Municipal sports departments run public pools with small crews. Each night someone must scrub the floor, walls and waterline and collect the dirt before opening. They need a pool cleaning robot with its power supply, floating cable and a wheeled caddy, so that one attendant can bring everything to the pool edge.

The robot works about three hours a night, 300 nights a year, in chlorinated water, and is stored in warm, damp rooms. It must turn on the spot, climb tiled walls and shed its water when lifted out. Bathers are absent, but the electrical rules for pool basins (IEC 60364-7-702) apply. Pool staff should replace worn scrubbing surfaces with hand tools. Drives and pumps must be replaceable without discarding the body, because tenders require spare parts for ten years.

Bids are compared on price as well as cleaning rate. Sales are expected to be 3,000 sets a year.

| Need | Target or limit |
|---|---|
| Floor cleaned | at least 400 m²/h |
| Water filtered | at least 30 m³/h |
| Dirt held | 4 kg |
| Water depth | 4 m, IP68 |
| Robot's electrical rating | 27 V DC, 220 W; supply at most 30 V DC |
| Cable reach | at least 35 m |
| Robot, empty and drained | at most 25 kg |
| Doorway for loaded caddy | 1,000 mm clear |
| Floor fittings to pass over | 7 mm high |
| Height of caddy's push handle | 0.9 to 1.15 m |
| Tender price, complete set | at most €6,000 |

## Design

**How wide, and how many bodies**

The cleaning rate sets the width. At 15 m/min, a roller 324 mm long sweeps 0.324 × 15 × 60 = 292 m²/h before overlap and turns, so one compact body can't reach 400. Two side by side sweep 583. A third would add another 352 mm to 759 mm over the side plates, which is more than the doorway.

One wide shell would also do, but it needs a mould twice as wide. The price limit decides for two equal bodies, one turned half round. Each mould for shell, motor box, lid and roller wheels then serves both sides. Only the side plates differ, by a core pin for the cable hole. A black PP-GF30 joiner holds the shells 24 mm apart and carries the inner roller axles.

Each shell is a tunnel with two domed ends, all in ASA for sun and chlorine. The undercut sides and closed ends would lock a one-piece moulding onto its core. I therefore mould three pieces and cement them in 13 mm laps under raised beads.

**Driving four rollers from two shafts**

Turning on the spot needs the two sides driven separately. A motor in each roller would mean four gearmotors and four wet shafts. I use one gearmotor a side and a toothed track that links the front and rear rollers. A steel chain would need oil, which has no place in a pool. The track is TPU moulded over a polyester cord.

The pulley has 14 teeth and the track wheels 21, so 72 rpm becomes 48 rpm. On 100 mm rings that is π × 0.1 × 48 = 15 m/min. The gearmotor's rated 2.5 N m becomes 3.75 N m at the rollers, or 75 N a side at the rings. I allow 2 to 4 N m a side for brushes, bearings and track, an estimate to be tested, whose upper end lies just over the rating and may need a stronger gearmotor. The current limit lets the motor give 6 N m for short peaks.

Laid straight from wheel to pulley, the track would wrap the pulley by only 42°, under two teeth. Two guide wheels beneath it raise that to 184°, or seven teeth. The rated pull of 2.5 / 0.0223 = 112 N is then 16 N a tooth. The guides also make the track's way 4.6 mm longer than its 1,000 mm, which tensions it without an adjuster.

The track pulls 9 mm inboard of each outer roller bearing. A short axle on the plastic side plate would tilt there, so each stub axle has a long tail that runs in a bush inside the track wheel. The roller bearings are open stainless races with PTFE cages that run in water. Pulley, wheels and guides are acetal.

**Moving the water**

One pump for both bodies would need a duct across the gap, past the joiner. Each body gets its own upright motor and a 75 mm impeller in a 78 mm duct under the roof. With 32 mm pitch at 2,800 rpm, the blade annulus of 0.0042 m² would pass 22.7 m³/h without slip. I expect 17, so 34 for the pair. The torque should be about 0.19 N m against 0.2 rated, a thin margin that may call for a larger motor.

Water enters through two 120 × 20 mm inlets in each lid, at 8.5 m³/h or about 1 m/s each. Rubber flaps close them when the pump stops. The fleece bag rises beside the motor unit in two lobes over wire hoops and dips to a saddle beneath it. That gives about 4 litres for 2 kg of dirt.

Gearmotor, pump motor and board share a PP-GF30 box. Two lip seals guard each shaft, and 18 screws squeeze a 3 mm gasket by 0.7 mm. At 4 m the water also presses the cover onto its gasket. Once the lid, handle, side plate, track and pulley are off, the whole unit hangs on four screws and comes out from below, so the drives can be replaced. Ten years' supply has still to be agreed.

**Staying upright and holding on to a wall**

The bodies flood. Foam 29 mm thick under each roof and two sealed PVC handle tubes give lift up high. With its plugs, a tube displaces 1.03 kg and weighs 0.45, so the pair lifts about 11 N. The handle swings on lightly braked pivots, which lock in three notches 45 mm apart to set the trim.

Foam rings carry the robot and grip wet tile. Between them a finned mat wraps round the PVC tube and is held by 16 barbed studs. Staff can peel it off in place. A one-piece sleeve would mean dismantling the roller.

**Power along 40 m**

I choose 40 m of cable, so that 35 m remains after the run from the caddy. Two cores of 2.5 mm² have 0.56 ohm there and back. Cleaning at 6.5 A leaves 26.4 V from a 30 V supply; 1.5 mm² would leave 23.9 V. At 14 mm diameter the cable displaces 154 g/m and weighs 148, so it floats. It passes a swivel and is clamped inside the right shell. A link cable feeds the second body, with loops long enough to lower either unit with its plug on.

**The caddy**

Stainless tube would suit the damp store, but the price limit points to mild steel, sawn or bent, welded and powder coated. Such a frame needs no moulds. The robot rests on two legs and two rubber saddles.

Tilting it back takes 20 kg × 9.81 × 0.292 m = 57 N m about the axle, or 60 N at the handle. Cable and frame add to that, so I take 100 N. At the foot of each 30 × 1.4 mm upright, 50 N × 961 mm / 859 mm³ = 56 MPa, well under the steel's 235, with knocks and the weld's notch still to be added. The push handle lifts off after two screws.

**Assembly and service**

The inner shell ends are screwed to the joiner while they are open. Tunnels and outer ends are then cemented on in a jig. The sealed motor units go in from below with their plugs already fitted. Rollers, pulley, guides and slack track follow. The side plate brings the stub axles, whose tapered leads draw the track tight. Six screws, reached through the open bottom, hold each plate. Screens, handle and lids come last.

**Check against the brief**

- Floor rate: to be tested. 583 m²/h gross leaves 31 % for overlap and turns.
- Filtered water: to be tested; 34 m³/h expected. Low voltage at the far end of the cable will take some of it.
- Dirt: 4 kg, met by volume: as sand, about 2.7 of 8 litres. The flow through full bags has to be tested.
- Depth and IP68: to be tested, the lip seals above all.
- Electrical: power met at the motors' ratings. All four take 8.2 A, about 220 W at 27 V, from a 30 V supply, which must still be proved SELV under IEC 60364-7-702 and never exceed 30 V. At that current the cable leaves 25.4 V at the robot, so the motors then run somewhat below their rated speed. The caddy with its mains lead has to stand outside the protected zones round the basin.
- Reach: met: 40 m less 3.5 m of zones and about 1 m of ends leaves 35.5 m.
- Robot mass: met on a budget of 20 kg against 25, within 31 kg for the set without its cable. Shedding the water is met but for about a litre a body. The upper drain windows start 55 mm above the shell's rim. With them alone, roughly 3.5 litres a body would have to seep out past the lid, and the first lift would be nearer 27 kg. A second row in the skirt therefore starts 11 mm above the rim, under flat flaps that clear the brushes by almost 12 mm. What stays is held back by the lid's collar, 311 × 190 mm and 18 mm high, so the first lift is about 22 kg. How freely the flaps open under the last few centimetres of water has to be tested.
- Doorway: met, about 850 mm of 1,000 over handle arm and hanging cable.
- Floor fittings: not shown, since 7.5 mm against 7 rests on a guess; firmer rings may be needed. The lowest points are the ramped latch catches. At 9.5 mm deep they would clear the floor by only 6.5 mm once the foam has given 2 mm. They are therefore 8.5 mm deep, which gives 9.5 mm on unpressed rings and 7.5 mm on pressed ones. The foam's 2 mm is a guess, so this clearance has to be measured with full bags, and the floor that carries the latches, only about 2 mm thick, has to be tested under a lid full of water.
- Push handle: met, 1,035 mm to its top, within 900 to 1,150.
- Price: not costed yet; that must precede release. Shared moulds and the steel caddy serve it.
- Wall climbing: to be tested with empty bags, missed by the figures with loaded ones or at the waterline, and my least certain point. The jets press with about 2 × 4.7 kg/s × 1.1 m/s = 10 N. With 17 mm of foam under the roofs the robot would weigh some 12 N in water, and the rings would need a friction of 12 / 10 = 1.2, more than wet tile can be trusted to give. At 29 mm there is 0.58 litre more foam, which takes almost 5 N off after its own weight and leaves 7 / 10 = 0.7 with empty bags. That costs grip on the floor and is still high, so the rings may need help from suction under the lids. The foam is cut to size once the first robot has been weighed in water. Each kilogram of sand adds some 6 N in water and brings the friction to 13 / 10 = 1.3; 4 kg bring it to 3.1. At the waterline the handle tubes may lose their 11 N, which takes 18 / 10 = 1.8 with empty bags. Both call for suction or stronger jets, which the model lacks. Whether walls may be cleaned first is for the buyer to say, and the test has to include loaded bags.
- Scrubbing surfaces: met for the four main brushes, which change in place. End brushes, rings and track need the lid, handle and side plate off, and the first two may need a slit to pass the pressed-in wheels. The blades stand 2 mm inside the rings, so they reach a flat floor only as the foam gives. With the thicker floats, weight and jets squeeze the rings with only 7 + 10 = 17 N when the bags are empty, against 22 N with 17 mm of foam, so the blades' reach has to be tested in that state.
- Edges: the handle arms keep the rollers about 65 mm from a wall, and that strip stays unswept when the robot runs along it, so lanes square to the wall must follow. The 20 mm between the two bodies' rollers also stay unswept, until the next lane overlaps them.
- Turning on the spot: to be tested on wet tile; the two separate drives allow it.
- Motor life at 900 hours a year: to be tested.
- Chlorine and damp: not shown. The 304 button springs must become 316, and the caddy's tubes, bare inside, need zinc.

design.py (build123d, millimetres) builds the pieces and their assembly, and ends with product, the parts list, where each made piece names the folder of its shop programs. Its other words: bodies: what moves as one, the first standing still; joins: how the copies of a body hold; joints: a tree, each at 0 in the pose drawn; stops: copies that meet at the end of a range; couples: gears, screws, belts and cables; springs: their two ends; cables: drawn only; order: each copy with the way it comes from, and how far; show: about six seconds of the product at work; yearly: how many are made in a year; spec: the ratings, loads, sizes and flows of such a product; drives: what moves each axis; tools: tool points with their payload. Part 1 of 3:

FILE: design.py
"""Twin-body tracked pool cleaner on its caddy, with supply and coiled cable."""
import math
from functools import cache

from build123d import *


# General. Heights on the robot count from the roller axes; the left half is the right half turned about z.
WALL, DRAFT, SLIGHT = 3, 1, 0.6
PILOT = {2.9: 2.3, 3.5: 2.8, 4.2: 3.3}  # holes for thread-forming screws
AXLE_Z, AXLE_Y = 108, 165  # roller axes above the floor, and from the middle
SHELL_X, SHELL_HALF = 176, 164  # middle and half length of each body
SIDE_X = SHELL_X + SHELL_HALF
TOP, RIM = 226, -32

# Shell: a tunnel, and two domed ends whose beads lap over it
SKIRT, LIP, KNEE, SHOULDER = (104, 14), (143, 58), (158, 99), (88, TOP)
SHELL_SECTION = [(SKIRT[0], RIM - 20), (*SKIRT, 10), (*LIP, 5), (*KNEE, 58), (*SHOULDER, 30)]
TUNNEL_HALF, TUNNEL_WALLS = 127, (3.8, 2.6)
BEAD_W, BEAD_H, DOME_R = 17, 3, 24
LAP, BOND = 13, 0.05  # the cemented lap under each bead, and its least bond line
OUTLET_D, GRILLE_D, SPOKES, DUCT_BORE, DUCT_LENGTH, DUCT_FLANGE = 88, 102, 10, 78, 39, 4
GRILLE_SCREWS, GRILLE_SEAT = [(46.5, 0), (-46.5, 0)], 1.8
BLEEDS, BLEED, GUARD_BARS, GUARD_BAR = 4, (6, 2), 18, (2.6, 26)  # air grooves, wide and deep; intake bars, wide and long
DRAIN_W, DRAIN_PITCH, DRAIN_Z, DRAINS = 44, 52, (23, 43), 4
FLAP_HALF, STUD_Z, STUD_PITCH, STUD_D, STUDS = 108, 52, 30, 4, 7
SKIRT_DRAIN_Z, SKIRT_STUD_Z, SKIRT_FLAP_T = (-21, -7), 0, 1.2  # the lower windows start under the top of the lid's collar
JOINER_SCREWS = [(s * y, z) for y, z in ((75, 0), (88, 62), (76, 140)) for s in (1, -1)]
# A side plate's tongues pass through the shell and are screwed under brackets; each screw has a free line to the open bottom
TONGUES = [(s * y, z) for y, z in ((92.5, 0), (57, 85), (68, 132)) for s in (1, -1)]
TONGUE_W, TONGUE_T, TONGUE_TIP, TONGUE_HOLE = 12, 3, -13.5, 4.3
EAR_X, EAR_Y, BRACKET_H = 155.5, 43, 14  # the motor unit hangs by four ears under brackets
CABLE_AT, CABLE_HOLE, GROMMET_HOLE = (-88, 116), 20.3, 18
LINK_Z, LINK_WINDOW = 176, (25, (157, 185), 6)  # the link cable's plugs pass through the window

# Side plate, counted from the shell's outer face
ARCH_TOP, TIP_R, ARCH_W, ARCH_T, HOOD_Z, AXLE_SEAT = 114, 25, 38, 4.2, 42, 5.3
ARCH_R = (AXLE_Y**2 + ARCH_TOP**2 - TIP_R**2) / (2 * (ARCH_TOP - TIP_R))
PAD, PAD_W = [(135, 77), (69, 196, 12)], 23
BROW_HALF, BROW_W, BROW_H = 49, 9, 1.5  # the rib along the arch's crown
SLOT_Z, SLOT_H, SLIDE, SHOE, SHOE_FLANGE = 158, 15, 45, 16, (16, 11)
BUTTON_W, BUTTON_Z, BUTTON_TRAVEL = 32, 174.5, 4
LOCK_X, BUTTON_PINS, BUTTON_PIN = (12, 15), [(27, 183.5), (-27, 183.5)], 5.5  # the lock plate behind the pad and its guide pins

# Handle, counted from the pivot
HANDLE_LEAN, HANDLE_Y = 6.5, -SLIDE
TUBE_D, TUBE_WALL, TUBE_Y, TUBE_H = 50, 3.7, 64, 222
COLLAR, COLLAR_D = (-87, -68), 58
GRIP_H, HORN_Y, HORN_T = 268, 60, 12

# Rollers and tracks
RING_D, RING_W, RING_X = 100, 29, (26, 289)
BRUSH_D, SLEEVE_D, BLADES, TOOTH_PITCH, END_BRUSH = 96, 68, 18, 14, 16
ROLLER_D, ROLLER_BORE, ROLLER_X, SPIGOT = 63, 56.4, (10, 334), 30
TUBE_SEAT, KEY_H, KEY_RAMP = (57, 20), 3, 2  # each end of the tube is bored, and its keys begin behind that seat
ROLLER_SCREW, ROLLER_SCREW_TURN = 11, 30  # from each end of the tube, and from a key
ROLLER_FLOAT = (0.5, 1)  # end play of a roller, toward the middle and toward the side plate
SEAM_Y, SEAM_GAP, BRUSH_BORE = 5.6, 1, 62.4  # a brush is slit between two blades, and is stretched a little round its tube
BRUSH_STUDS, BRUSH_STUD_PITCH, BRUSH_STUD_ROWS, BRUSH_STUD_D, BRUSH_BARB = 8, 30, 11, 6, (7.6, 4)  # a row under each edge of the slit; the barb, wide and long
TRACK_X, TRACK_W, BELT_PITCH, BELT_TEETH = 343, 26, 10, 100
WHEEL_TEETH, PULLEY_TEETH, PULLEY_Z = 21, 14, 75
WHEEL_R, PULLEY_R = (n * BELT_PITCH / math.tau for n in (WHEEL_TEETH, PULLEY_TEETH))
LAND, BACK, RIB, TOOTH = 1, 2, 4.5, 3  # the track's faces from its pitch line, and the height of its teeth
GUIDE_D, GUIDE_POST, GUIDES = 28, 12, [(38, 35), (-38, 35)]
GUIDE_SHOULDER, GUIDE_SLEEVE = 2.7, (14, 28.5)  # each guide wheel runs on a steel sleeve over its post
# The track is drawn as moulded, 1000 long. The guide wheels stand so far into it that its way is 1004.6 long:
# its cord (24 kN of stiffness) then pulls with about 85 N once the plays are taken up, and stretches by 0.6 % at the rated torque
GUIDE_BITE, CORD = 1.3, (20, 0.5)
BEARING, PULLEY_BEARING, JOURNAL = (10, 26, 8), (10, 30, 9), 9.99  # 6000 and 6200; journals g6
BEARING_X, PULLEY_END, PULLEY_HUB, HUB_FLATS = (8, 361), 369.5, 20, 13
STEADY_X, STEADY_D, TAIL_D = (314, 324.5), 8, 7.92  # a stub axle's tail runs in a bush of the track wheel, and stays square to the bearing under the track's pull

# Motor unit, counted from the body's middle
BOX_X, BOX_Y, BOX_Z, BOX_STEP, FLANGE, FLANGE_T = (-136, 126), 45, (42, 155), (40, 124), 13, 4.5
BOX_RIBS = range(-95, 86, 45)
BOX_SCREWS = [(x, s * (BOX_Y + 8)) for x in BOX_RIBS for s in (1, -1)] + [(x, s * (BOX_Y + 3.5)) for x in (BOX_X[0] - 3.5, BOX_X[1] + 3.5) for s in (1, -1)]
BOX_END_SCREWS = [(x, y) for x in (BOX_X[0] - 8, BOX_X[1] + 8) for y in (14, -14)]
COVER_SCREWS = BOX_SCREWS + BOX_END_SCREWS
BOARD_PLUGS = [((19, 24), 0, 3), ((36, -9), 90, 2), ((36, 9), 90, 2)]  # supply, pump, drive: place, turn, pins
PIN_PITCH, PLUG_H = 3.96, 16.5
COVER_T, GASKET_W, GASKET_T, GASKET_IN, GROOVE, GROOVE_W = 4, 4, 3, 1.5, 2.3, 6.3
GEAR_Z, GEAR_SQUARE, GEAR_HOLES = 85, 60, 24.75
GEAR_SCREWS = [(a * GEAR_HOLES, GEAR_Z + b * GEAR_HOLES) for a in (1, -1) for b in (1, -1)]
PUMP_D, PUMP_LENGTH, PUMP_SCREWS = 63, 98, [(a * 16, b * 16) for a in (1, -1) for b in (1, -1)]
SHAFT_D, SHAFT_FLAT, SEAL = 8, 3, (22, 7)  # seal 8 x 22 x 7
SOCKETS = [(-66, -16), (-108, 0)]  # supply, link
BOARD, BOARD_AT, BOARD_T, BOARD_R = (88, 62), (-85, 0, 125), 1.6, 3
BOARD_HOLES = [(a * 39, b * 26) for a in (1, -1) for b in (1, -1)]
IMPELLER_D, IMPELLER_Z, BLADE_RISE, BLADE_SWEEP = 75, 188, 8, 90  # pitch 32: 17 m3/h at 2800 rpm for 0.16 N m, 0.19 with the seals' drag
SCREEN_HALF, SCREEN_Y, SCREEN_Z, SCREEN_POST, MESH = 152, 62, (13, 33), 126, (10.5, 13)

# Lid and bag
LID_Y, INLET, INLET_AT, CHIMNEY_Z = 103, (120, 20), (57, 52), -18
LID_COLLAR, BAG_T, BAG_TOP, BAG_SADDLE, HEM_D = (155.5, 95, 24), 0.5, 94, (65, 9), 4
HOOP_X, HOOP_Y, HOOP_D, HOOP_R = 132, 82, 4, 16
LATCH, LATCH_X, LATCH_TRAVEL, TONGUE = (45, 22), 126, 8, (40, 12)
CATCH_SCREW, CATCH_DEPTH = 30, 8.5  # catch and keepers stay 9.5 above the pool floor

# Caddy, counted from the floor
CADDY_X, POST_X, POST_Y, POST_D, POST_T, JOINT_Z = 4, 236, 231, 30, 1.4, 564
BOW_Z, BOW_X, BOW_BOTTOM, BOW_D = 620, 97, 476, 18
HOOK_Z, HOOK_Y, HOOK_TOP, HOOK_D = 686, 56, 812, 16
CRANK_Z, CRANK, CRANK_LENGTH, PUSH_R = 843, 45, 250, 100
BEAM, BEAM_Z, BEAM_HALF, RAIL_D, RAIL_T, RAIL_X, LEG_Y, TIE = (40, 30), 44, 256, 25, 2, 207, -84, (45, 6)
CADDY_WHEEL_D, CADDY_RIM_D, CADDY_WHEEL_W, CADDY_WHEEL_X, CADDY_AXLE_Y, CADDY_AXLE_D = 146, 114, 40, 339, 292, 15
MOUNT_HALF, MOUNT_Z, SUPPLY_DEPTH = 122, (470, 672), 78

CUT, KEEP = Mode.SUBTRACT, Mode.INTERSECT
XY, YZ, XZ = Plane.XY, Plane.YZ, Plane.XZ  # XZ counts toward -y


def slope(degrees):
    return math.tan(math.radians(degrees))


def polar(r, degrees):
    return r * math.cos(math.radians(degrees)), r * math.sin(math.radians(degrees))


def both(half):
    """A symmetric outline from its right half, listed upward."""
    return [*half, *((-p[0], *p[1:]) for p in half[::-1])]


def oblong(x, y, r=0):
    """A rectangle between (low, high) or to each side, with round corners."""
    (x0, x1), (y0, y1) = (v if isinstance(v, tuple) else (-v, v) for v in (x, y))
    return [(x0, y0, r), (x1, y0, r), (x1, y1, r), (x0, y1, r)]


def outline(points, inset=0):
    """A face through anticlockwise corners (x, y, radius). inset moves all sides inward, or each by its own amount."""
    count = len(points)
    insets = inset if isinstance(inset, list) else [inset] * count
    corners = [Vector(*p[:2]) for p in points]
    ways = [(corners[(k + 1) % count] - corners[k]).normalized() for k in range(count)]
    bends = []
    for k, p in enumerate(points):
        a, b = ways[k - 1], ways[k]
        sine = a.cross(b).Z
        at = corners[k] + (b * insets[k - 1] - a * insets[k]) / sine
        r = max(p[2] - math.copysign(1, sine) * (insets[k - 1] + insets[k]) / 2, 0.3) if len(p) > 2 and p[2] else 0
        half = math.acos(a.dot(b)) / 2
        bends.append((at - a * r * math.tan(half), at + (b - a).normalized() * r * (1 / math.cos(half) - 1), at + b * r * math.tan(half), r))
    edges = []
    for k, (start, middle, end, r) in enumerate(bends):
        if r:
            edges.append(Edge.make_three_point_arc(start, middle, end))
        edges.append(Edge.make_line(end, bends[(k + 1) % count][0]))
    return Face(Wire(edges))


def prism(points, plane, start, end, draft=DRAFT, inset=0):
    """An outline drawn from start to end along the plane's normal; it narrows toward end by the draft."""
    sketches = [plane.offset(at) * outline(points, inset + abs(at - start) * slope(draft)) for at in (start, end)]
    with BuildPart() as feature:
        if draft:
            loft(sketches, ruled=True)
        else:
            extrude(sketches[0], amount=end - start, dir=plane.z_dir)
    return feature.solid()


def pegs(plane, places, d, start, end, draft=DRAFT):
    """Round bosses or holes of diameter d at start."""
    frames = [Plane(plane.from_local_coords((*p, start)), x_dir=plane.x_dir, z_dir=plane.z_dir * math.copysign(1, end - start)) for p in places]
    high = abs(end - start)
    return [Solid.make_cone(d / 2, d / 2 - high * slope(draft), high, f) if draft else Solid.make_cylinder(d / 2, high, f) for f in frames]


def peg(plane, at, *sizes):
    return pegs(plane, [at], *sizes)[0]


def pilots(plane, places, screw, start, end):
    """Moulded holes for thread-forming screws."""
    return pegs(plane, places, PILOT[screw] + 0.1, start, end, SLIGHT)


def turned(points):
    """A section (radius, z, corner radius) turned about z."""
    with BuildPart() as feature:
        revolve(XZ * outline(points), Axis.Z)
    return feature.solid()


def rounded(solid, axis, end, r):
    """The solid with the edges of one end face rounded."""
    return solid.fillet(r, solid.faces().sort_by(axis)[end].edges())


def ring_of(solid, count):
    return [solid.rotate(Axis.Z, 360 * k / count) for k in range(count)]


def row(count, pitch):
    return [(k - (count - 1) / 2) * pitch for k in range(count)]


def bent(points, r):
    """The centre line of a tube through corners that are bent to radius r."""
    corners, edges = [Vector(p) for p in points], []
    last = corners[0]
    for before, at, after in zip(corners, corners[1:], corners[2:]):
        a, b = (at - before).normalized(), (after - at).normalized()
        half = math.acos(a.dot(b)) / 2
        start, end = at - a * r * math.tan(half), at + b * r * math.tan(half)
        edges += [Edge.make_line(last, start), Edge.make_tangent_arc(start, a, end)]
        last = end
    return Wire([*edges, Edge.make_line(last, corners[-1])])


def bent_tube(points, r, d, wall=0):
    path = bent(points, r)
    with BuildPart() as part:
        with BuildSketch(Plane(points[0], z_dir=Vector(points[1]) - Vector(points[0]))):
            Circle(d / 2)
            if wall:
                Circle(d / 2 - wall, mode=CUT)
        sweep(path=path)
    return part.part


def plain_tube(d, bore, length):
    with BuildPart() as part:
        with BuildSketch():
            Circle(d / 2)
            Circle(bore / 2, mode=CUT)
        extrude(amount=length)
    return part.part


# ---------------------------------------------------------------- shells

def tunnel_room(sign, walls=TUNNEL_WALLS):
    """One half of the tunnel's inside. The walls thin toward the end, for draft; the roof stays even."""
    section = both(SHELL_SECTION)
    roof = len(SHELL_SECTION) - 1
    faces = [YZ.offset(sign * x) * outline(section, [WALL if k == roof else wall for k in range(len(section))]) for x, wall in zip((0, TUNNEL_HALF + 1), walls)]
    return Solid.make_loft([f.outer_wire() for f in faces], ruled=True)


@cache
def make_shell():
    with BuildPart() as part:
        add(prism(both(SHELL_SECTION), YZ, -TUNNEL_HALF, TUNNEL_HALF, 0))
        add([tunnel_room(1), tunnel_room(-1)], mode=CUT)
        split(bisect_by=XY.offset(RIM))
        # ledges that trap the cord in the bag's hem
        ledge = oblong((LID_COLLAR[1] + 1.3, SKIRT[0] - 1), (RIM + HEM_D + 0.3, RIM + HEM_D + 4.7))
        add([one for end in (100, -100) for one in ring_of(prism(ledge, YZ, 0, end, SLIGHT), 2)])
        with BuildSketch(XY.offset(TOP)):
            Circle(OUTLET_D / 2)
            with Locations(*GRILLE_SCREWS):
                Circle(3.8)
        extrude(amount=-WALL, mode=CUT)
        for side in (1, -1):
            add([prism(oblong((x - DRAIN_W / 2, x + DRAIN_W / 2), DRAIN_Z, 3), XZ, side * LIP[0], side * SKIRT[0]) for x in row(DRAINS, DRAIN_PITCH)], mode=CUT)
            add(pegs(XZ, [(x, STUD_Z) for x in row(STUDS, STUD_PITCH)], STUD_D, side * KNEE[0], side * (LIP[0] - 18), 0), mode=CUT)
            skirt = side * (SKIRT[0] + 1), side * (SKIRT[0] - 5)
            add([prism(oblong((x - DRAIN_W / 2, x + DRAIN_W / 2), SKIRT_DRAIN_Z, 3), XZ, *skirt) for x in row(DRAINS, DRAIN_PITCH)], mode=CUT)
            add(pegs(XZ, [(x, SKIRT_STUD_Z) for x in row(STUDS, STUD_PITCH)], STUD_D, *skirt, 0), mode=CUT)
    return part.part


MOUTH = TUNNEL_HALF - LAP - SHELL_HALF  # a shell end's open side, from its outer face
BRACKET_X = EAR_X - SHELL_HALF  # the line of the screws in a shell end's brackets
UNIT_BRACKETS = [(y, BOX_Z[0] + FLANGE_T) for y in (EAR_Y, -EAR_Y)]


def bracket(y, z, half, start, end):
    return prism(oblong((y - half, y + half), (z + 4.8 - half, z + BRACKET_H - 4.8 + half)), YZ, start, end, SLIGHT)


def bracket_pilot(y, z):
    return pilots(XY, [(BRACKET_X, y)], 4.2, z, z + BRACKET_H)[0]


def dome(inset, start, end, r):
    """The swell of a shell end: the upper section with a round edge, less the room for the rollers."""
    tuck = (LIP[0] - KNEE[0]) / (LIP[1] - KNEE[1])
    under = (LIP[1] - SKIRT[1]) / (LIP[0] - SKIRT[0])
    upper = both([(LIP[0] - 150 * tuck, LIP[1] - 150, 30), *SHELL_SECTION[3:]])
    lower = both([(SKIRT[0], -120), SHELL_SECTION[1], (LIP[0] + 40, LIP[1] + 40 * under), (LIP[0] + 40, TOP + 40)])
    return rounded(prism(upper, YZ, start, end, DRAFT, inset), Axis.X, -1, r) & prism(lower, YZ, start - 1, end + 1, DRAFT, inset)


def shell_end(brackets):
    """What the outer and the inner end share; x = 0 is the end's outer face."""
    section, crest = both(SHELL_SECTION), MOUTH + BEAD_W
    with BuildPart() as part:
        add(dome(0, MOUTH + LAP + 1, 0, DOME_R))
        add(rounded(prism(section, YZ, MOUTH, crest, DRAFT, -BEAD_H), Axis.X, -1, 2.5))
        add(dome(WALL, MOUTH + LAP - 1, -WALL, DOME_R - WALL), mode=CUT)
        add([prism(section, YZ, MOUTH + LAP, MOUTH - 1, -SLIGHT, -BOND), prism(section, YZ, MOUTH + 1.5, MOUTH - 0.2, -25)], mode=CUT)  # socket and lead-in
        split(bisect_by=Plane((MOUTH, 0, RIM), z_dir=(-slope(SLIGHT), 0, 1)))
        add([bracket(*p, 4.8, -WALL, BRACKET_X - 4.8) for p in brackets])
        add([bracket(*p, 2.2, 0, -2.3) for p in brackets] + [bracket_pilot(*p) for p in brackets], mode=CUT)
    return part.part


@cache
def make_outer_end():
    post = ARCH_W - WALL - 0.5
    with BuildPart() as part:
        add(shell_end(UNIT_BRACKETS + TONGUES))
        add([prism(oblong((y - TONGUE_W / 2 - 0.3, y + TONGUE_W / 2 + 0.3), (z - TONGUE_T - 0.3, z + 0.05)), YZ, -WALL - 0.5, 0, 0) for y, z in TONGUES], mode=CUT)
        add(pegs(YZ, GUIDES, 18, 0, GUIDE_SHOULDER) + pegs(YZ, GUIDES, GUIDE_POST, 0, post, SLIGHT))
        add(pegs(YZ, GUIDES, 7, -WALL, post - 2.5, SLIGHT), mode=CUT)
        add(prism(oblong(BUTTON_W / 2, (PAD[1][1] - WALL, PAD[1][1])), YZ, 0, LOCK_X[0] - BUTTON_TRAVEL))  # the button's stop
        add([peg(YZ, (0, PULLEY_Z), PULLEY_HUB + 1, -WALL, 0, 0), peg(YZ, CABLE_AT, CABLE_HOLE, -WALL, 0, 0), *pegs(YZ, BUTTON_PINS, BUTTON_PIN + 0.2, -WALL, 0, 0)], mode=CUT)
        # keeper for the lid's latch, ramped at both ends
        add(prism(both([(11.5, RIM - CATCH_DEPTH), (16.5, RIM - 5.8), (16.5, RIM + 2)]), YZ, -WALL, 1.5, SLIGHT))
        add(prism(oblong(TONGUE[1] / 2 + 0.5, (RIM - 6.6, RIM - 2.5)), YZ, -WALL, 1.5, -SLIGHT), mode=CUT)
    return part.part


@cache
def make_inner_end():
    with BuildPart() as part:
        add(shell_end(UNIT_BRACKETS))
        add(prism(oblong(SKIRT[0] - 20, (RIM + 0.5, RIM + 3.5)), YZ, -1, SHELL_X - SHELL_HALF - 0.3, SLIGHT))
        add([prism(oblong((y - 5.6, y + 5.6), (RIM - 2, RIM + 6)), YZ, 13, 6.4) for y in (CATCH_SCREW, -CATCH_SCREW)], mode=CUT)
        add(pegs(YZ, JOINER_SCREWS, 4.5, -WALL, 0, 0) + [prism(oblong(*LINK_WINDOW), YZ, -WALL, 0, 0)], mode=CUT)
    return part.part


def arch(inset=0):
    """The side plate's outline: one large arc between two round tips."""
    centre = Vector(0, ARCH_TOP - ARCH_R)
    way = (Vector(AXLE_Y, 0) - centre).normalized()
    r = TIP_R - inset
    join = Vector(AXLE_Y, 0) + way * r
    tips = [Edge.make_three_point_arc((s * AXLE_Y, -r), (s * (AXLE_Y + r), 0), (s * join.X, join.Y)) for s in (1, -1)]
    return Wire([Edge.make_line((-AXLE_Y, -r), (AXLE_Y, -r)), tips[0], Edge.make_three_point_arc(join, (0, ARCH_TOP - inset), (-join.X, join.Y)), tips[1]])


def plate_body(inset, start):
    """Arch and pad of a side plate as one solid, or with inset the room in them."""
    high = ARCH_W - inset * ARCH_T / WALL
    levels = [(start, 0), (high - 1.2, 0), (high, 1.2)] if inset else [(start, 0), (high, 0)]
    hood = Solid.make_loft([YZ.offset(x) * arch(inset + bevel + (x - ARCH_W) * slope(DRAFT)) for x, bevel in levels], ruled=True)
    pad = prism(both(PAD), YZ, start, PAD_W - inset, DRAFT, inset)
    return (hood if inset else rounded(hood, Axis.X, -1, 4.5)).fuse(rounded(pad, Axis.X, -1, 6 - inset))


def brow():
    """The rib along the arch's crown, and the groove behind it that keeps the wall even; along z from the shell's face."""
    top, inside = ARCH_W + BROW_H, ARCH_W - ARCH_T
    rib = turned([(ARCH_R - BROW_W, ARCH_W - 1), (ARCH_R - 1.5, ARCH_W - 3), (ARCH_R - 2, top, 1.5), (ARCH_R - BROW_W + 1.5, top, 1)])
    groove = turned([(ARCH_R - BROW_W - 0.5, inside - 1.5), (ARCH_R - WALL - 0.2, inside - 1.5), (ARCH_R - WALL - 1, inside + BROW_H), (ARCH_R - BROW_W + 1.5, inside + BROW_H)])
    return [(Pos(0, ARCH_TOP - ARCH_R) * ring) & prism(oblong(BROW_HALF, (0, ARCH_TOP + 5)), XY, inside - 2, top + 1, 20) for ring in (rib, groove)]


def button_notch():
    return prism(oblong(BUTTON_W / 2 + 0.1, (BUTTON_Z - 0.1, PAD[1][1] + 5)), YZ, -1, PAD_W + 1, -SLIGHT)


def pulley_post():
    """The hollow post for the pulley's outer bearing, along z from the shell's face."""
    root, shoulder, r = ARCH_W - WALL, PULLEY_END - SIDE_X + 0.5, JOURNAL / 2
    tip = shoulder - PULLEY_BEARING[2] - 0.5
    post = turned([(2.5, tip), (r - 0.8, tip), (r, tip + 0.8), (r, shoulder), (6.8, shoulder), (6.9, root), (2.3, root)])
    return post.fuse(*ring_of(prism(oblong((5, 20), 1.3), XY, root, shoulder + 0.6), 6))


def tongue(y, z, root):
    """A channel from the side plate to the shell's face, whose web runs on through the wall; z is the web's top."""
    half, grown = TONGUE_W / 2, (root + WALL) * slope(SLIGHT)
    web = prism(oblong((y - half, y + half), (z - TONGUE_T, z)), YZ, root, TONGUE_TIP, SLIGHT, -grown)
    web &= prism(oblong((TONGUE_TIP, root + 5), (y - half - 1, y + half + 1), 4), XY, z - 5, z + 5, 0)
    web &= prism([(TONGUE_TIP - 1, z - TONGUE_T + 1.3), (TONGUE_TIP + 5, z - TONGUE_T - 2), (root, z - TONGUE_T - 2), (root, z + 2), (TONGUE_TIP + 5, z + 2), (TONGUE_TIP - 1, z - 1.3)], XZ, -y - 10, -y + 10, 0)  # lead-in
    cheeks = [prism(oblong((y + s * (half - 1.2) - 0.9, y + s * (half - 1.2) + 0.9), (z - 11, z - 1)), YZ, 0, root, -SLIGHT) for s in (1, -1)]
    return web.fuse(*cheeks).cut(peg(XY, (BRACKET_X, y), TONGUE_HOLE, z - 5, z + 5, 0))


def shroud():
    """An arc 1 mm over the track's ribs on the pulley, along z from the shell's face: teeth 3 mm high can't ride out under it."""
    r, root = PULLEY_R + RIB + 1, ARCH_W - WALL
    return turned([(r + 0.3, 5), (r + 2.1, 5), (r + 2.4, root), (r, root)]) & prism(oblong(r + 5, (4, r + 5)), XY, root, 0, SLIGHT)


def side_plate(cable):
    axles, face = [(AXLE_Y, 0), (-AXLE_Y, 0)], PAD_W - WALL
    with BuildPart() as part:
        add(plate_body(0, 0))
        add(plate_body(WALL, -1), mode=CUT)
        add(prism(oblong(220, (-60, HOOD_Z)), YZ, -2, ARCH_W - 5), mode=CUT)
        # shallow panel
        with BuildSketch(YZ.offset(ARCH_W)):
            add(Face(arch(12)))
            with Locations(*axles):
                Circle(60, mode=CUT)
        extrude(amount=-0.6, mode=CUT)
        for ring, mode in zip(brow(), (Mode.ADD, CUT)):
            add(Location(YZ) * ring, mode=mode)
        add([tongue(y, z, ARCH_W - WALL if z < ARCH_TOP else face) for y, z in TONGUES])
        add(pegs(YZ, GUIDES, 16, ARCH_W - WALL, ARCH_W - 6))
        add(pegs(YZ, GUIDES, 11.7, ARCH_W - WALL, ARCH_W - 6, 0), mode=CUT)
        add([Location(YZ) * Pos(0, PULLEY_Z) * feature for feature in (pulley_post(), shroud())])
        add(peg(YZ, (0, PULLEY_Z), 4.8, ARCH_W - 8, ARCH_W - WALL, SLIGHT), mode=CUT)
        # seats of the stub axles
        add(pegs(YZ, axles, 23, ARCH_W - WALL, ARCH_W - 7))
        add(pegs(YZ, axles, 18.2, ARCH_W - 7, ARCH_W - AXLE_SEAT, 0) + pegs(YZ, axles, 6.4, ARCH_W - 7, ARCH_W, 0), mode=CUT)
        add(pegs(YZ, axles, 13.5, ARCH_W, ARCH_W - 3.6, 45), mode=CUT)
        # handle slot with a land and two rails behind it and a dish at each end; the button's socket
        add(prism(oblong(SLIDE + 20, (SLOT_Z - 19, SLOT_Z + 19), 18), YZ, face + 0.1, face - 1.5))
        add([prism(oblong(SLIDE + SHOE_FLANGE[0], (SLOT_Z + z - 1.2, SLOT_Z + z + 1.2)), YZ, face, LOCK_X[1] + 0.4, SLIGHT) for z in row(2, 2 * SHOE_FLANGE[1] + 2.8)])
        add(prism(oblong(BUTTON_W / 2 + 3, (BUTTON_Z - 4, PAD[1][1] - 2)), YZ, face + 0.1, LOCK_X[1]))
        add(prism(oblong(SLIDE + SHOE / 2, (SLOT_Z - SLOT_H / 2, SLOT_Z + SLOT_H / 2), 7), YZ, face - 2, PAD_W + 1, -SLIGHT), mode=CUT)
        add(pegs(YZ, [(SLIDE, SLOT_Z), (-SLIDE, SLOT_Z)], 33, PAD_W, PAD_W - 1.5, 45), mode=CUT)
        add(button_notch(), mode=CUT)
        if cable:
            add(peg(YZ, CABLE_AT, GROMMET_HOLE, face, PAD_W, 0), mode=CUT)
    return part.part


@cache
def make_right_plate():
    return side_plate(cable=True)


@cache
def make_left_plate():
    return side_plate(cable=False)


JOINER = both([(100, RIM + 4, 4), (102, 18, 10), (*PAD[0], 14), PAD[1]])
JOINER_ARM, JOINER_ARM_HALF = [(90, -24), (AXLE_Y + 16, -15, 14.5), (AXLE_Y + 16, 12, 14.5), (100, 84)], 6.5


@cache
def make_joiner():
    half = SHELL_X - SHELL_HALF
    with BuildPart() as part:
        add(prism(JOINER_ARM, YZ, 0, JOINER_ARM_HALF))
        add(prism(JOINER_ARM, YZ, 1.5, 7, -DRAFT, WALL), mode=CUT)
        add(peg(YZ, (AXLE_Y, 0), 20, 0, JOINER_ARM_HALF))
        add(peg(YZ, (AXLE_Y, 0), 12.95, 0, 7, 0), mode=CUT)
        mirror(about=XZ)
        add(prism(JOINER, YZ, 0, half))
        add(prism(JOINER, YZ, 1.5, half + 1, -DRAFT, WALL + 0.2), mode=CUT)
        add(pegs(YZ, JOINER_SCREWS, 10, 0, half) + [prism(oblong(*LINK_WINDOW), YZ, 0, half, DRAFT, -2.7)])
        add([prism(oblong(y, (z - 1.2, z + 1.2)), YZ, 1, half - 2) for y, z in ((100, 0), (125, 62), (99, 140))])
        add(pegs(YZ, JOINER_SCREWS, PILOT[4.2], 0, half, 0) + [prism(oblong(*LINK_WINDOW), YZ, 0, half, -DRAFT)], mode=CUT)
        mirror(about=YZ)
        add(pegs(XY, [(0, CATCH_SCREW), (0, -CATCH_SCREW)], 10, RIM, RIM + 18, 0))
        add(pilots(XY, [(0, CATCH_SCREW), (0, -CATCH_SCREW)], 4.2, RIM, RIM + 15), mode=CUT)
    return part.part


@cache
def make_catch():
    with BuildPart() as part:
        add(prism(oblong(11.5, CATCH_SCREW + 11, 3), XY, 0, -3.5))
        add(prism(oblong(15, 14, 2), XY, 0, -CATCH_DEPTH, 3))
        add([prism(both([(13, -CATCH_DEPTH), (CATCH_SCREW, -3.4), (CATCH_SCREW, -1)]), YZ, x - 2, x + 2, 0) & prism(oblong((x - 1.3, x + 1.3), CATCH_SCREW), XY, 0, -CATCH_DEPTH) for x in (8, -8)])  # skids
        add(prism(oblong(17, TONGUE[1] / 2 + 4), XY, 1, -6.5, 3), mode=CUT)
        add(pegs(XY, [(0, CATCH_SCREW), (0, -CATCH_SCREW)], 4.5, 0, -4, 0), mode=CUT)
    return part.part


@cache
def make_grille():
    r = DUCT_BORE / 2
    with BuildPart() as part:
        add(turned([(r + 2, 0), (r + 2.1, -WALL), (OUTLET_D / 2 - 0.3, -WALL), (OUTLET_D / 2 - 0.2, 0), (GRILLE_D / 2, 0), (GRILLE_D / 2 - 0.2, 4.5, 3), (r + 2.2, 5.5, 1.5)]))
        add(ring_of(prism(oblong((3, r + 3), 1.3), XY, 0, 5, 3), SPOKES))
        add([turned([(x - 1.2, 0), (x - 1, -WALL), (x + 1, -WALL), (x + 1.2, 0)]) for x in (17, 29)])  # finger guard under the spokes
        add(peg(XY, (0, 0), 11, 0, 5.5, 3))
        add(peg(XY, (0, 0), 5, 0, 3), mode=CUT)
        add(pegs(XY, GRILLE_SCREWS, 7.2, 0, -WALL, 2))
        add(pegs(XY, GRILLE_SCREWS, 3.2, -WALL, GRILLE_SEAT, 0) + pegs(XY, GRILLE_SCREWS, 6.1, 6, GRILLE_SEAT), mode=CUT)
    return part.part


def bleeds(more=0):
    """Grooves in the duct's flange, right under the roof: the air in the body leaves by them as the robot sinks."""
    return ring_of(prism(oblong((DUCT_BORE / 2 - 1, GRILLE_D / 2 + 2), BLEED[0] / 2 + more), XY, 0, -BLEED[1] - more, 3).rotate(Axis.Z, 180 / BLEEDS), BLEEDS)


@cache
def make_duct():
    r = DUCT_BORE / 2
    with BuildPart() as part:
        add(turned([(r + 0.5, 0), (r, 3 - DUCT_LENGTH), (r + 1.2, -DUCT_LENGTH), (r + 2.5, -DUCT_LENGTH), (r + 3, -DUCT_FLANGE, 1), (GRILLE_D / 2 + 1, -DUCT_FLANGE), (GRILLE_D / 2 + 1.1, 0)]))
        add(pegs(XY, GRILLE_SCREWS, 6.6, -DUCT_FLANGE, -10.5))
        add(ring_of(prism(oblong((r + 0.3, r + 2.4), GUARD_BAR[0] / 2), XY, 3 - DUCT_LENGTH, -DUCT_LENGTH - GUARD_BAR[1], SLIGHT), GUARD_BARS))  # keep cables and fingers from the impeller
        add(pilots(XY, GRILLE_SCREWS, 2.9, -10.5, 0) + bleeds(), mode=CUT)
    return part.part


FLOAT_T = 29  # flooded, the robot then weighs some 0.7 kg in water; cut to size once the first one has been weighed


@cache
def make_float():
    with BuildPart() as part:  # closed-cell foam
        with BuildSketch():
            RectangleRounded(230, 130, 15)
            Circle(DUCT_BORE / 2 + 2, mode=CUT)
            SlotCenterToCenter(2 * GRILLE_SCREWS[0][0], 8, mode=CUT)
        extrude(amount=FLOAT_T)
    return part.part


def wall_y(z):
    """The shell's outside at a height between skirt and knee."""
    a, b = (SKIRT, LIP) if z < LIP[1] else (LIP, KNEE)
    return a[0] + (z - a[1]) * (b[0] - a[0]) / (b[1] - a[1])


@cache
def make_drain_flap():
    low, high = DRAIN_Z[0] - 4, LIP[1] + 3
    studs = [(x, STUD_Z) for x in row(STUDS, STUD_PITCH)]
    inside = -(wall_y(STUD_Z) - 7.5)
    with BuildPart() as part:
        add(prism([(wall_y(low), low), (wall_y(low) + 2, low), (LIP[0] + 1.6, LIP[1] - 0.6, 5), (wall_y(high) + 1.6, high), (wall_y(high), high), (*LIP, 5)], YZ, -FLAP_HALF, FLAP_HALF, 0))
        add(pegs(XZ, studs, STUD_D, -wall_y(STUD_Z) - 2, inside, 0) + pegs(XZ, studs, STUD_D + 1.4, inside, inside + 12, 7))
    return part.part


@cache
def make_skirt_flap():
    face, studs = -SKIRT[0], [(x, SKIRT_STUD_Z) for x in row(STUDS, STUD_PITCH)]
    with BuildPart() as part:  # flat, to clear the brush; its barbs are short, to clear the bag
        add(prism(oblong(FLAP_HALF, (SKIRT_DRAIN_Z[0] - 4, SKIRT_STUD_Z + 5), 3), XZ, face - SKIRT_FLAP_T, face, 0))
        add(pegs(XZ, studs, STUD_D, face - SKIRT_FLAP_T / 2, face + 4, 0) + pegs(XZ, studs, STUD_D + 1.4, face + 4, face + 7, 15))
    return part.part


# ---------------------------------------------------------------- handle

FORK = both([(16, -15, 15), (43, 112, 80), (TUBE_Y + 11, TUBE_H - 4), (TUBE_Y - 10, TUBE_H - 4), (23, 118, 80), (8, 76, 4)])
ARM_INSIDE = [(COLLAR[1], TUBE_H - 31), (-50, TUBE_H - 33, 20), (38, 104, 45), (PAD_W + 4, 18), (PAD_W + 4, -30)]
ARM_OUTSIDE = [(51, -30), (61, 110, 55), (-52, TUBE_H - 2)]
HORN = [(COLLAR[1], TUBE_H + 10), (-26, TUBE_H + 2), (21, GRIP_H - 4, 6), (14, GRIP_H + 12, 7), (-2, GRIP_H + 9, 5), (-30, TUBE_H + 30.5, 50), (COLLAR[1], TUBE_H + 29.1)]
# An arm's eye widens to both sides of its throat, so the handle can stand 7 degrees askew, with its sliders in opposite end notches;
# each arm then springs out by 2.7. An O-ring 8 x 3 on the pin's nose brakes the eye
PIVOT_D, PIVOT_NOSE, PIVOT_STEP, PIVOT_END = 12, 8, 30, 35
EYE_BORE, EYE_THROAT, EYE_FACE, EYE_FLARE = 12.6, 28.5, 33.8, 8


def bullet(inset=0):
    """The round nose of a tube's socket, along z from the collar's end, or with inset the room in it."""
    r = TUBE_D / 2 + 2.5 - inset
    tip = -19 - inset
    return turned([(0, COLLAR[1] - bool(inset)), (r, COLLAR[1] - bool(inset)), (r - 1, tip - 20, 30), (r - 15, tip, 12 - inset), (0, tip)])


def fork_room(wall):
    """The hollow of the forked arm, open toward the robot."""
    far = COLLAR[1] - 1
    return prism(FORK, YZ, far, 70, SLIGHT, wall - 1) & prism([(far - 10, ARM_OUTSIDE[2][1]), (far - 10, -40), *ARM_OUTSIDE], XZ, -100, 100, 0, wall)


GRIP_HALF, GRIP_WINDOW, HORN_ROOT = HORN_Y + 4, (GRIP_H - 6.8, GRIP_H + 7.6), -39
GRIP_BAR = [(-4, GRIP_H - 9.6, 7), (40, GRIP_H - 8.8), (40, GRIP_H + 30), (-4, GRIP_H + 30)]


def horn(inset=0):
    return prism(HORN, XZ, -100, 100, 0, inset)


def behind_grip(inset=0):
    """The room between the horns on the robot's side of the grip."""
    return prism(oblong(HORN_Y - HORN_T / 2 - 1.1, (GRIP_H - 10.5, GRIP_H + 30)), YZ, 2.9, HORN_ROOT, -SLIGHT, inset)


@cache
def make_grip_cap():
    with BuildPart() as part:  # closes the cored grip
        add(prism(oblong(GRIP_HALF, GRIP_WINDOW), YZ, 22, 6) & horn())
        add(horn(WALL), mode=CUT)
    return part.part


@cache
def make_handle_arm():
    sockets, web = [(TUBE_Y, TUBE_H), (-TUBE_Y, TUBE_H)], oblong(TUBE_Y, (TUBE_H - 26, TUBE_H + 26))
    onto = [Location(YZ) * Pos(*s) for s in sockets]
    band = prism([*ARM_INSIDE, *ARM_OUTSIDE, (COLLAR[1], TUBE_H - 2)], XZ, -100, 100, 0)
    with BuildPart() as part:
        add(prism(FORK, YZ, COLLAR[1] - 1, 70, SLIGHT, -1) & band)
        outer = [f for f in faces() if f.normal_at().X > 0.5]
        fillet([e for f in outer for e in f.edges() if sum(e in g.edges() for g in outer) == 1 and e.bounding_box().min.Z < TUBE_H - 10], 3.5)
        room = fork_room(3.2)
        add(room.cut(*pegs(YZ, sockets, COLLAR_D + 0.2, COLLAR[1] - 2, 0, -SLIGHT), prism(web, YZ, COLLAR[0], 0, -SLIGHT)), mode=CUT)
        add(peg(YZ, (0, 0), 20.4, PAD_W + 1.5, 51.5, -SLIGHT))
        # the grip on its two horns, cored from outside
        roof = prism([(COLLAR[1], TUBE_H - 20), (40, TUBE_H - 20), (40, HORN[4][1]), HORN[4][:2], *HORN[5:]], XZ, -100, 100, 0, WALL)
        for y in (HORN_Y, -HORN_Y):
            add(horn() & prism(oblong((y - HORN_T / 2 - 2, y + HORN_T / 2 + 2), (TUBE_H - 20, GRIP_H + 30)), YZ, COLLAR[1] - 1, 30, SLIGHT))
        add(behind_grip(), mode=CUT)
        add(horn() & prism(GRIP_BAR, XZ, -HORN_Y, HORN_Y, 0))
        add([roof & prism(oblong((y - 4, y + 4), (TUBE_H + 4, GRIP_H - 10)), YZ, 22, HORN_ROOT, SLIGHT) for y in (HORN_Y, -HORN_Y)], mode=CUT)
        add(make_grip_cap(), mode=CUT)
        for places, half, floor in ((row(6, 21.6), 9.3, 0), ((HORN_Y, -HORN_Y), 3.3, -30)):
            add([horn(WALL - 0.2) & prism(oblong((y - half, y + half), (GRIP_WINDOW[0] + 0.4, GRIP_WINDOW[1] - 0.4)), YZ, 22, floor) for y in places], mode=CUT)
        add([place * bullet() for place in onto])
        add(pegs(YZ, sockets, COLLAR_D, COLLAR[1], COLLAR[0]))
        add(prism(web, YZ, COLLAR[1], COLLAR[0]))
        for s in (1, -1):
            pocket = prism(oblong((s * 23 - 21.5, s * 23 + 21.5), (TUBE_H - 22.5, TUBE_H + 22.5), 2), YZ, COLLAR[0], COLLAR[1] - WALL)
            add(pocket - peg(YZ, (s * TUBE_Y, TUBE_H), TUBE_D + 7, COLLAR[0], COLLAR[1], -DRAFT), mode=CUT)
        add([place * bullet(3.5) for place in onto], mode=CUT)
        for y, bore in zip((HORN_Y, -HORN_Y), pegs(YZ, sockets, TUBE_D + 0.1, COLLAR[1] - 2, 0, SLIGHT)):
            add([bore & room, bore & prism(oblong((y - 5.3, y + 5.3), (TUBE_H, GRIP_H)), YZ, COLLAR[0], HORN_ROOT - WALL)], mode=CUT)
        add(pegs(YZ, sockets, TUBE_D + 0.8, COLLAR[0], COLLAR[1], SLIGHT), mode=CUT)
        add([peg(YZ, (0, 0), EYE_BORE, EYE_THROAT, PAD_W, -EYE_FLARE), peg(YZ, (0, 0), EYE_BORE, EYE_THROAT, EYE_FACE, -SLIGHT), peg(YZ, (0, 0), 17, EYE_FACE, 60, -SLIGHT)], mode=CUT)
        add([peg(XY, (sum(COLLAR) / 2, y), 3.8, TUBE_H - 35, TUBE_H - 20, 0) for y in (TUBE_Y, -TUBE_Y)], mode=CUT)
    return part.part


PLUG_FLANGE, PLUG_LENGTH = 1.5, 22
TUBE_HALF, TUBE_SCREW_X = SIDE_X + COLLAR[1] - PLUG_FLANGE, SIDE_X + sum(COLLAR) / 2


@cache
def make_handle_tube():
    with BuildPart() as part:
        with BuildSketch(YZ):
            Circle(TUBE_D / 2)
            Circle(TUBE_D / 2 - TUBE_WALL, mode=CUT)
        extrude(amount=TUBE_HALF, both=True)
        add(pegs(XY, [(s * TUBE_SCREW_X, 0) for s in (1, -1)], PILOT[3.5], -TUBE_D, 0, 0), mode=CUT)
    return part.part


@cache
def make_tube_plug(drilled=True):
    r, rim, deep = TUBE_D / 2 - TUBE_WALL, TUBE_D / 2 - 0.3, -PLUG_LENGTH
    with BuildPart() as part:  # keeps the air in the tube; the screw ends on its wet side
        add(turned([(0, deep), (r - 1, deep), (r - 0.27, deep + 1), (r - 0.03, 0), (rim, 0), (rim, PLUG_FLANGE), (r - 3.6, PLUG_FLANGE), (r - 3.9, deep + WALL, 1), (0, deep + WALL)]))
        if drilled:
            add(peg(XZ, (0, TUBE_SCREW_X - TUBE_HALF), PILOT[3.5], 0, TUBE_D, 0), mode=CUT)
    return part.part


# ---------------------------------------------------------------- rollers, built along z

def brush(length, finned, bore, first=0):
    """A sleeve with blades along so much of it, and a row of teeth on each blade from the first on."""
    r = SLEEVE_D / 2
    tooth = [(r - 1, 0), (BRUSH_D / 2 - 0.6, 0), polar(BRUSH_D / 2 - 2, 9), polar(r - 1, 15)]
    with BuildPart() as part:
        Cylinder(r, length, align=(Align.CENTER, Align.CENTER, Align.MIN))
        add(ring_of(prism(oblong((r - 1, BRUSH_D / 2), 1), XY, 0, finned, 0), BLADES))
        add([one for z in row(round(finned / TOOTH_PITCH), TOOTH_PITCH) for one in ring_of(prism(tooth, XY, finned / 2 + z - 1.2, finned / 2 + z + 1.2, 0), BLADES)[first:]])
        add(peg(XY, (0, 0), bore, 0, length, 0), mode=CUT)  # stretched onto the tube
    return part.part


BRUSH_X = (RING_X[0] + RING_W, RING_X[1])
BRUSH_LENGTH = BRUSH_X[1] - BRUSH_X[0]
BLADE_PITCH = 360 / BLADES
BRUSH_TURN = ROLLER_SCREW_TURN - BLADE_PITCH / 2  # its slit lies in line with the roller's screws, clear of the keys
BRUSH_STUDS_AT = [(y, BRUSH_LENGTH / 2 + z) for y in row(2, BRUSH_STUD_ROWS) for z in row(BRUSH_STUDS, BRUSH_STUD_PITCH)]
STUD_HOLES = [(y, BRUSH_X[0] - ROLLER_X[0] + z) for y, z in BRUSH_STUDS_AT]


def brush_studs():
    """Barbed studs, to both sides of the slit; the back of each barb follows the inside of the tube."""
    (wide, long), inside = BRUSH_BARB, ROLLER_BORE / 2 - 0.2
    widest, room = inside - 2, peg(XY, (0, 0), 2 * inside, 0, BRUSH_LENGTH, 0)
    barbs = [barb & room for barb in pegs(YZ, BRUSH_STUDS_AT, wide, widest, inside + 1, 0)]
    tips, shanks = pegs(YZ, BRUSH_STUDS_AT, wide, widest, widest - long, 22), pegs(YZ, BRUSH_STUDS_AT, BRUSH_STUD_D, widest, BRUSH_BORE / 2 + 1, 0)
    return [shank.fuse(barb, tip).rotate(Axis.Z, BLADE_PITCH / 2) for shank, barb, tip in zip(shanks, barbs, tips)]


@cache
def make_brush():
    with BuildPart() as part:  # a mat that is wrapped round the tube in place, between the rings, and buttoned into it; moulded curled and not flat
        add(brush(BRUSH_LENGTH, BRUSH_LENGTH, BRUSH_BORE, first=1))
        add(prism(oblong((0, SLEEVE_D / 2), (SEAM_Y - SEAM_GAP / 2, SEAM_Y + SEAM_GAP / 2)), XY, 0, BRUSH_LENGTH, 0), mode=CUT)
        add(brush_studs())
    return part.part


def screw_notch():
    """Room in an end brush for the head of the roller's screw"""
    return prism(oblong((ROLLER_BORE / 2, BRUSH_D / 2 + 1), 3), XY, 0, ROLLER_SCREW + 3).rotate(Axis.Z, ROLLER_SCREW_TURN)


@cache
def make_end_brush():
    with BuildPart() as part:  # its bare length carries a climbing ring
        add(brush(END_BRUSH + RING_W, END_BRUSH, ROLLER_D - 2))
        add(screw_notch(), mode=CUT)
    return part.part


@cache
def make_climbing_ring():
    with BuildPart() as part:
        add(turned([(SLEEVE_D / 2 - 1, 0), (RING_D / 2, 0, 3), (RING_D / 2, RING_W, 3), (SLEEVE_D / 2 - 1, RING_W)]))
    return part.part


# The track's pitch line runs round these circles (y, z, radius); a negative radius bends it backward.
GUIDE_R = GUIDE_D / 2 + RIB - GUIDE_BITE
TRACK_CIRCLES = [(AXLE_Y, 0, WHEEL_R), (*GUIDES[0], -GUIDE_R), (0, PULLEY_Z, PULLEY_R), (*GUIDES[1], -GUIDE_R), (-AXLE_Y, 0, WHEEL_R)]


@cache
def track_line(out=0):
    """The track's pitch line, or a line that far outside it, anticlockwise from the lower run."""
    runs = []
    for a, b in zip(TRACK_CIRCLES[-1:] + TRACK_CIRCLES, TRACK_CIRCLES):
        span = Vector(b[0] - a[0], b[1] - a[1])
        heading = math.atan2(span.Y, span.X) - math.asin((b[2] - a[2]) / span.length)
        right = Vector(math.sin(heading), -math.cos(heading))
        runs.append([Vector(c[:2]) + right * (c[2] + out) for c in (a, b)])
    return [e for run, after in zip(runs, runs[1:] + runs[:1]) for e in (Edge.make_line(*run), Edge.make_tangent_arc(run[1], run[1] - run[0], after[0]))]


def track_place(tooth):
    """Point and outward normal of the pitch line at a tooth; tooth 0 lies under the middle."""
    edges = track_line()
    length = sum(e.length for e in edges)
    along = (AXLE_Y + tooth * length / BELT_TEETH) % length
    for edge in edges:
        if along <= edge.length:
            way = edge.tangent_at(along / edge.length)
            return edge.position_at(along / edge.length), Vector(way.Y, -way.X)
        along -= edge.length


def track_phase(y, z):
    """The angle, from +y toward +z, of a tooth that lies in the wheel at (y, z)."""
    centre = Vector(y, z)
    at = min((track_place(k)[0] for k in range(BELT_TEETH)), key=lambda p: round((p - centre).length, 4)) - centre
    return math.degrees(math.atan2(at.Y, at.X))


@cache
def make_track_cord():
    with BuildPart() as part:  # a woven band on the pitch line
        with BuildSketch(XY.offset(TRACK_W / 2)):
            add(Face(Wire(track_line(CORD[1] / 2)), [Wire(track_line(-CORD[1] / 2))]))
        extrude(amount=CORD[0] / 2, both=True)
    return part.part


@cache
def make_track():
    def lug(tooth, root, tip, wide, narrow):
        at, out = track_place(tooth)
        way = Vector(-out.Y, out.X)
        return Face(Wire.make_polygon([at + out * h + way * w for h, w in ((root, -wide), (tip, -narrow), (tip, narrow), (root, wide))][:: 1 if tip > root else -1]))

    with BuildPart() as part:  # moulded in the shape in which it runs, not as a round ring
        with BuildSketch():
            add(Face(Wire(track_line(BACK)), [Wire(track_line(-LAND))]))
            add([lug(k, 0, -LAND - TOOTH, 2.6, 1.4) for k in range(BELT_TEETH)])
            add([lug(k, 0.8, RIB, 3.8, 2.4) for k in range(0, BELT_TEETH, 2)])
            add([lug(k + 0.5, -0.1, -LAND - 0.2, 0.5, 0.5) for k in range(0, BELT_TEETH, 2)], mode=CUT)  # left by the mould's noses, on which the cord lies
        extrude(amount=TRACK_W)
        add(make_track_cord(), mode=CUT)
    return part.part


def toothed(teeth):
    """The outline of a wheel for the track, with a gap on +x."""
    land, points = teeth * BELT_PITCH / math.tau - LAND, []
    for k in range(teeth):
        for r, half in ((land, -2.9), (land - TOOTH - 0.3, -1.7), (land - TOOTH - 0.3, 1.7), (land, 2.9)):
            points.append(polar(r, 360 * k / teeth + math.degrees(half / r)))
    return points


# ---------------------------------------------------------------- caddy

CRANK_END = (POST_Y + polar(CRANK_LENGTH, CRANK)[1], CRANK_Z + polar(CRANK_LENGTH, CRANK)[0])

PUSH_PATH = [(x, y - POST_Y, z - JOINT_Z) for x, y, z in ((-POST_X, POST_Y, JOINT_Z), (-POST_X, POST_Y, CRANK_Z), (-POST_X, *CRANK_END), (POST_X, *CRANK_END), (POST_X, POST_Y, CRANK_Z), (POST_X, POST_Y, JOINT_Z))]
HOOK_PATH = [(s * POST_X, y - POST_Y, z - HOOK_Z) for s in (-1, 1) for y, z in [(POST_Y - 8, HOOK_Z), (HOOK_Y, HOOK_Z), (HOOK_Y, HOOK_TOP)][::-s]]
BOW_PATH = [(x, 0, z - BOW_Z) for x, z in both([(POST_X - POST_D / 2, BOW_Z), (BOW_X, BOW_Z), (BOW_X, BOW_BOTTOM)])]
HOOK_R, BOW_R, TUBE_T = 28, 36, 1.5
HOLSTER_TURN, HOLSTER_Z, HOLSTER_SCREWS = 143, 680, (26, 50)
JOINT_SCREW = 20  # above the joint of handle and upright
HOLSTER_WAY = Vector(*polar(1, HOLSTER_TURN))


@cache
def make_push_handle():
    with BuildPart() as part:
        add(bent_tube(PUSH_PATH, PUSH_R, POST_D, POST_T))
        for x in (POST_X, -POST_X):
            add([peg(XZ, (x, HOOK_Z - JOINT_Z), HOOK_D + 0.2, 0, POST_D, 0), peg(XZ, (x, JOINT_SCREW), 4.5, 0, POST_D, 0)], mode=CUT)
        add([Solid.make_cylinder(PILOT[4.2] / 2, POST_D, Plane((-POST_X, 0, HOLSTER_Z + z - JOINT_Z), z_dir=HOLSTER_WAY)) for z in HOLSTER_SCREWS], mode=CUT)
    return part.part


@cache
def make_hook():
    return bent_tube(HOOK_PATH, HOOK_R, HOOK_D, TUBE_T)


MOUNT_SCREWS = [(s * BOW_X, z) for s in (1, -1) for z in (530, 566)]


@cache
def make_bow():
    with BuildPart() as part:
        add(bent_tube(BOW_PATH, BOW_R, BOW_D, TUBE_T))
        add(pegs(XZ, [(x, z - BOW_Z) for x, z in MOUNT_SCREWS], PILOT[4.2], 0, -BOW_D, 0), mode=CUT)
    return part.part


BEAM_TOP = BEAM_Z + BEAM[1] / 2


@cache
def make_upright():
    return plain_tube(POST_D, POST_D - 2 * POST_T, JOINT_Z - BEAM_TOP)


RIM_RIDGE = 1.2  # bites into the tyre and keeps it on


@cache
def make_caddy_hub():
    r, w, bore = CADDY_RIM_D / 2, CADDY_WHEEL_W / 2 - 1, CADDY_AXLE_D / 2 + 0.2
    with BuildPart() as part:
        add(turned([(bore, 0), (r + RIM_RIDGE, 0), (r + RIM_RIDGE, 2), (r, 3.5), (r - 0.3, w, 1), (r - 3, w, 1), (r - 3.5, 1.5, 1), (bore + 3.8, 1.5, 1), (bore + 3.4, w), (bore + 0.2, w)]))
        add(turned([(14.5, 1), (17.5, 1), (17, w - 1), (15, w - 1)]))
        add(ring_of(prism(oblong((16, r - 2), 1.5), XY, 1, w - 3), 10))
        mirror(about=XY)
    return part.part


@cache
def make_caddy_tyre():
    r, w = CADDY_RIM_D / 2 - 0.8, CADDY_WHEEL_W / 2
    with BuildPart() as part:
        add(turned([(r, -w), (CADDY_WHEEL_D / 2, -w, 9), (CADDY_WHEEL_D / 2, w, 9), (r, w)]))
    return part.part


SUPPLY_SCREWS = [(68, 640), (-68, 640)]
MOUNT = both([(MOUNT_HALF - 3, MOUNT_Z[0], 8), (MOUNT_HALF + 2, MOUNT_Z[1] - 6, 30), (40, MOUNT_Z[1] + 6, 200)])


@cache
def make_supply_mount():
    """A tray, open toward +y; y = 0 is the face that lies on the bow, and z counts from the floor."""
    with BuildPart() as part:
        add(prism(MOUNT, XZ, -16, 0, 3))
        add(prism(MOUNT, XZ, -17, -WALL, 3, WALL), mode=CUT)
        add(prism(oblong(90, (MOUNT_Z[0] + 0.4, MOUNT_Z[0] + 4.4)), XZ, -WALL, -60, SLIGHT))
        add(prism(both([(BOW_X - 11, BOW_BOTTOM + 11, 25), (BOW_X - 11, BOW_Z - 30)]), XZ, 0, 5, 3))
        add(prism(both([(BOW_X - 13.5, BOW_BOTTOM + 13.5, 22.5), (BOW_X - 13.5, BOW_Z)]), XZ, 6, 0, 3), mode=CUT)
        add(pegs(XZ, SUPPLY_SCREWS, 12, -WALL, -8))
        with BuildSketch(XZ):
            with Locations(*((x, 514) for x in row(10, 16))):
                Rectangle(8, 10)
            with Locations((68, 542), (-68, 542)):
                Rectangle(4, 14)
            with Locations((66, 499), (-66, 499)):
                Rectangle(9, 3)
            with Locations(*((x, MOUNT_Z[1] - 4) for x in row(2, 12))):
                Rectangle(10, 6)
            with Locations((98, 646), (-98, 646)):
                Rectangle(5, 18)
        extrude(amount=-WALL, mode=CUT)
        # the arched top stands back by a step, and a shallow pocket lies under each of its ends
        recesses = [oblong(MOUNT_HALF + 5, (MOUNT_Z[1] - 10, MOUNT_Z[1] + 10)), *(oblong((x - 8, x + 8), (647, 659), 1) for x in (74, -74))]
        add([prism(recess, XZ, 0, -1, 3) for recess in recesses], mode=CUT)
        add(pegs(XZ, MOUNT_SCREWS + SUPPLY_SCREWS, 4.5, 0, -8, 0), mode=CUT)
    return part.part


SUPPLY_SOCKET, SUPPLY_HALF = (40, 620), MOUNT_HALF - 9
SUPPLY_BAND, SUPPLY_STEP, DESK_LEAN = (572, 604), 8, 20  # the band across its front stands proud; over it the desk leans back


@cache
def make_supply():
    """y = 0 is its back."""
    low, top, half, back = MOUNT_Z[0] + 4.4, MOUNT_Z[1] - 8, SUPPLY_HALF, SUPPLY_DEPTH - SUPPLY_STEP
    desk = Plane((0, SUPPLY_DEPTH, SUPPLY_BAND[1]), x_dir=(-1, 0, 0), z_dir=(0, *polar(1, DESK_LEAN)))
    side = [(0, low), (back, low, 10), (back, SUPPLY_BAND[0] - 5, 2), (SUPPLY_DEPTH, SUPPLY_BAND[0], 3), (SUPPLY_DEPTH, SUPPLY_BAND[1], 8),
            (SUPPLY_DEPTH - (top - SUPPLY_BAND[1]) * slope(DESK_LEAN), top, 8), (0, top)]
    flange = Plane((-half, *SUPPLY_SOCKET), x_dir=(0, 1, 0), z_dir=(-1, 0, 0))
    with BuildPart() as part:
        case = prism(oblong(half, (low, top), 24), XZ, 0, -SUPPLY_DEPTH, 0)
        add(rounded(case, Axis.Y, -1, 14) & prism(side, YZ, -half - 1, half + 1, 0))
        add(prism(oblong(55, (32, 54), 6), desk, 0, -30, 0), mode=CUT)  # carrying recess
        add([prism(oblong(55, (6, 26), 5), desk, 0, -1, 0), *(prism(oblong((x - 5, x + 5), (32, 46), 1), desk, 0, -10, 0) for x in (78, -78))], mode=CUT)  # indicator strip, pockets
        add(peg(desk, (-78, 16), 22, -1, 2, 0))  # button
        add([prism(oblong(18, 18, 4), flange, -8, 3, 0), *pegs(flange, [p[:2] for p in oblong(14, 14)], 5, 0, 4.5, 0), peg(flange, (0, 0), 24, 0, 14, 0)])  # socket with its four screws
        add(pegs(XZ, SUPPLY_SCREWS, 4, 0, -12, 0), mode=CUT)
    return part.part


# ---------------------------------------------------------------- more of the caddy

END_PLATE_T, SLEEVE, FOOT_H, PAD_Y = 4, (26.9, 22.9, 100, 40), 4, 78
SEAT_Z = AXLE_Z + RIM - WALL  # the lids' underside, on which the robot rests
CADDY_AXLE_Z, HUB_HALF = CADDY_WHEEL_D / 2, CADDY_WHEEL_W / 2 - 1
CADDY_AXLE_HALF = CADDY_WHEEL_X + HUB_HALF + 0.5
RAIL_LENGTH = POST_Y - BEAM[0] / 2 - LEG_Y - 5
END_PLATE = [(-24, -19, 4), (30, -19, 12), (CADDY_AXLE_Y - POST_Y + 20, CADDY_AXLE_Z - BEAM_Z - 10, 14), (CADDY_AXLE_Y - POST_Y + 10, CADDY_AXLE_Z - BEAM_Z + 22, 14), (-24, 19, 4)]


@cache
def make_beam():
    with BuildPart() as part:
        with BuildSketch(YZ):
            RectangleRounded(*BEAM, 3)
            RectangleRounded(BEAM[0] - 2 * TUBE_T, BEAM[1] - 2 * TUBE_T, 3 - TUBE_T, mode=CUT)
        extrude(amount=BEAM_HALF, both=True)
    return part.part


@cache
def make_axle_plate():
    with BuildPart() as part:
        with BuildSketch():
            add(outline(END_PLATE))
            with Locations((CADDY_AXLE_Y - POST_Y, CADDY_AXLE_Z - BEAM_Z)):
                Circle(CADDY_AXLE_D / 2 + 0.15, mode=CUT)
            Circle(3, mode=CUT)  # vent and drain
        extrude(amount=END_PLATE_T)
    return part.part


@cache
def make_sleeve():
    with BuildPart() as part:
        add(plain_tube(*SLEEVE[:3]))
        add(peg(XZ, (0, SLEEVE[3] + JOINT_SCREW), PILOT[4.2], 0, POST_D, 0), mode=CUT)
    return part.part


@cache
def make_rail():
    with BuildPart() as part:
        add(plain_tube(RAIL_D, RAIL_D - 2 * RAIL_T, RAIL_LENGTH))
        add(peg(XZ, (0, POST_Y - BEAM[0] / 2 - PAD_Y), PILOT[4.2], 0, -RAIL_D, 0), mode=CUT)
    return part.part
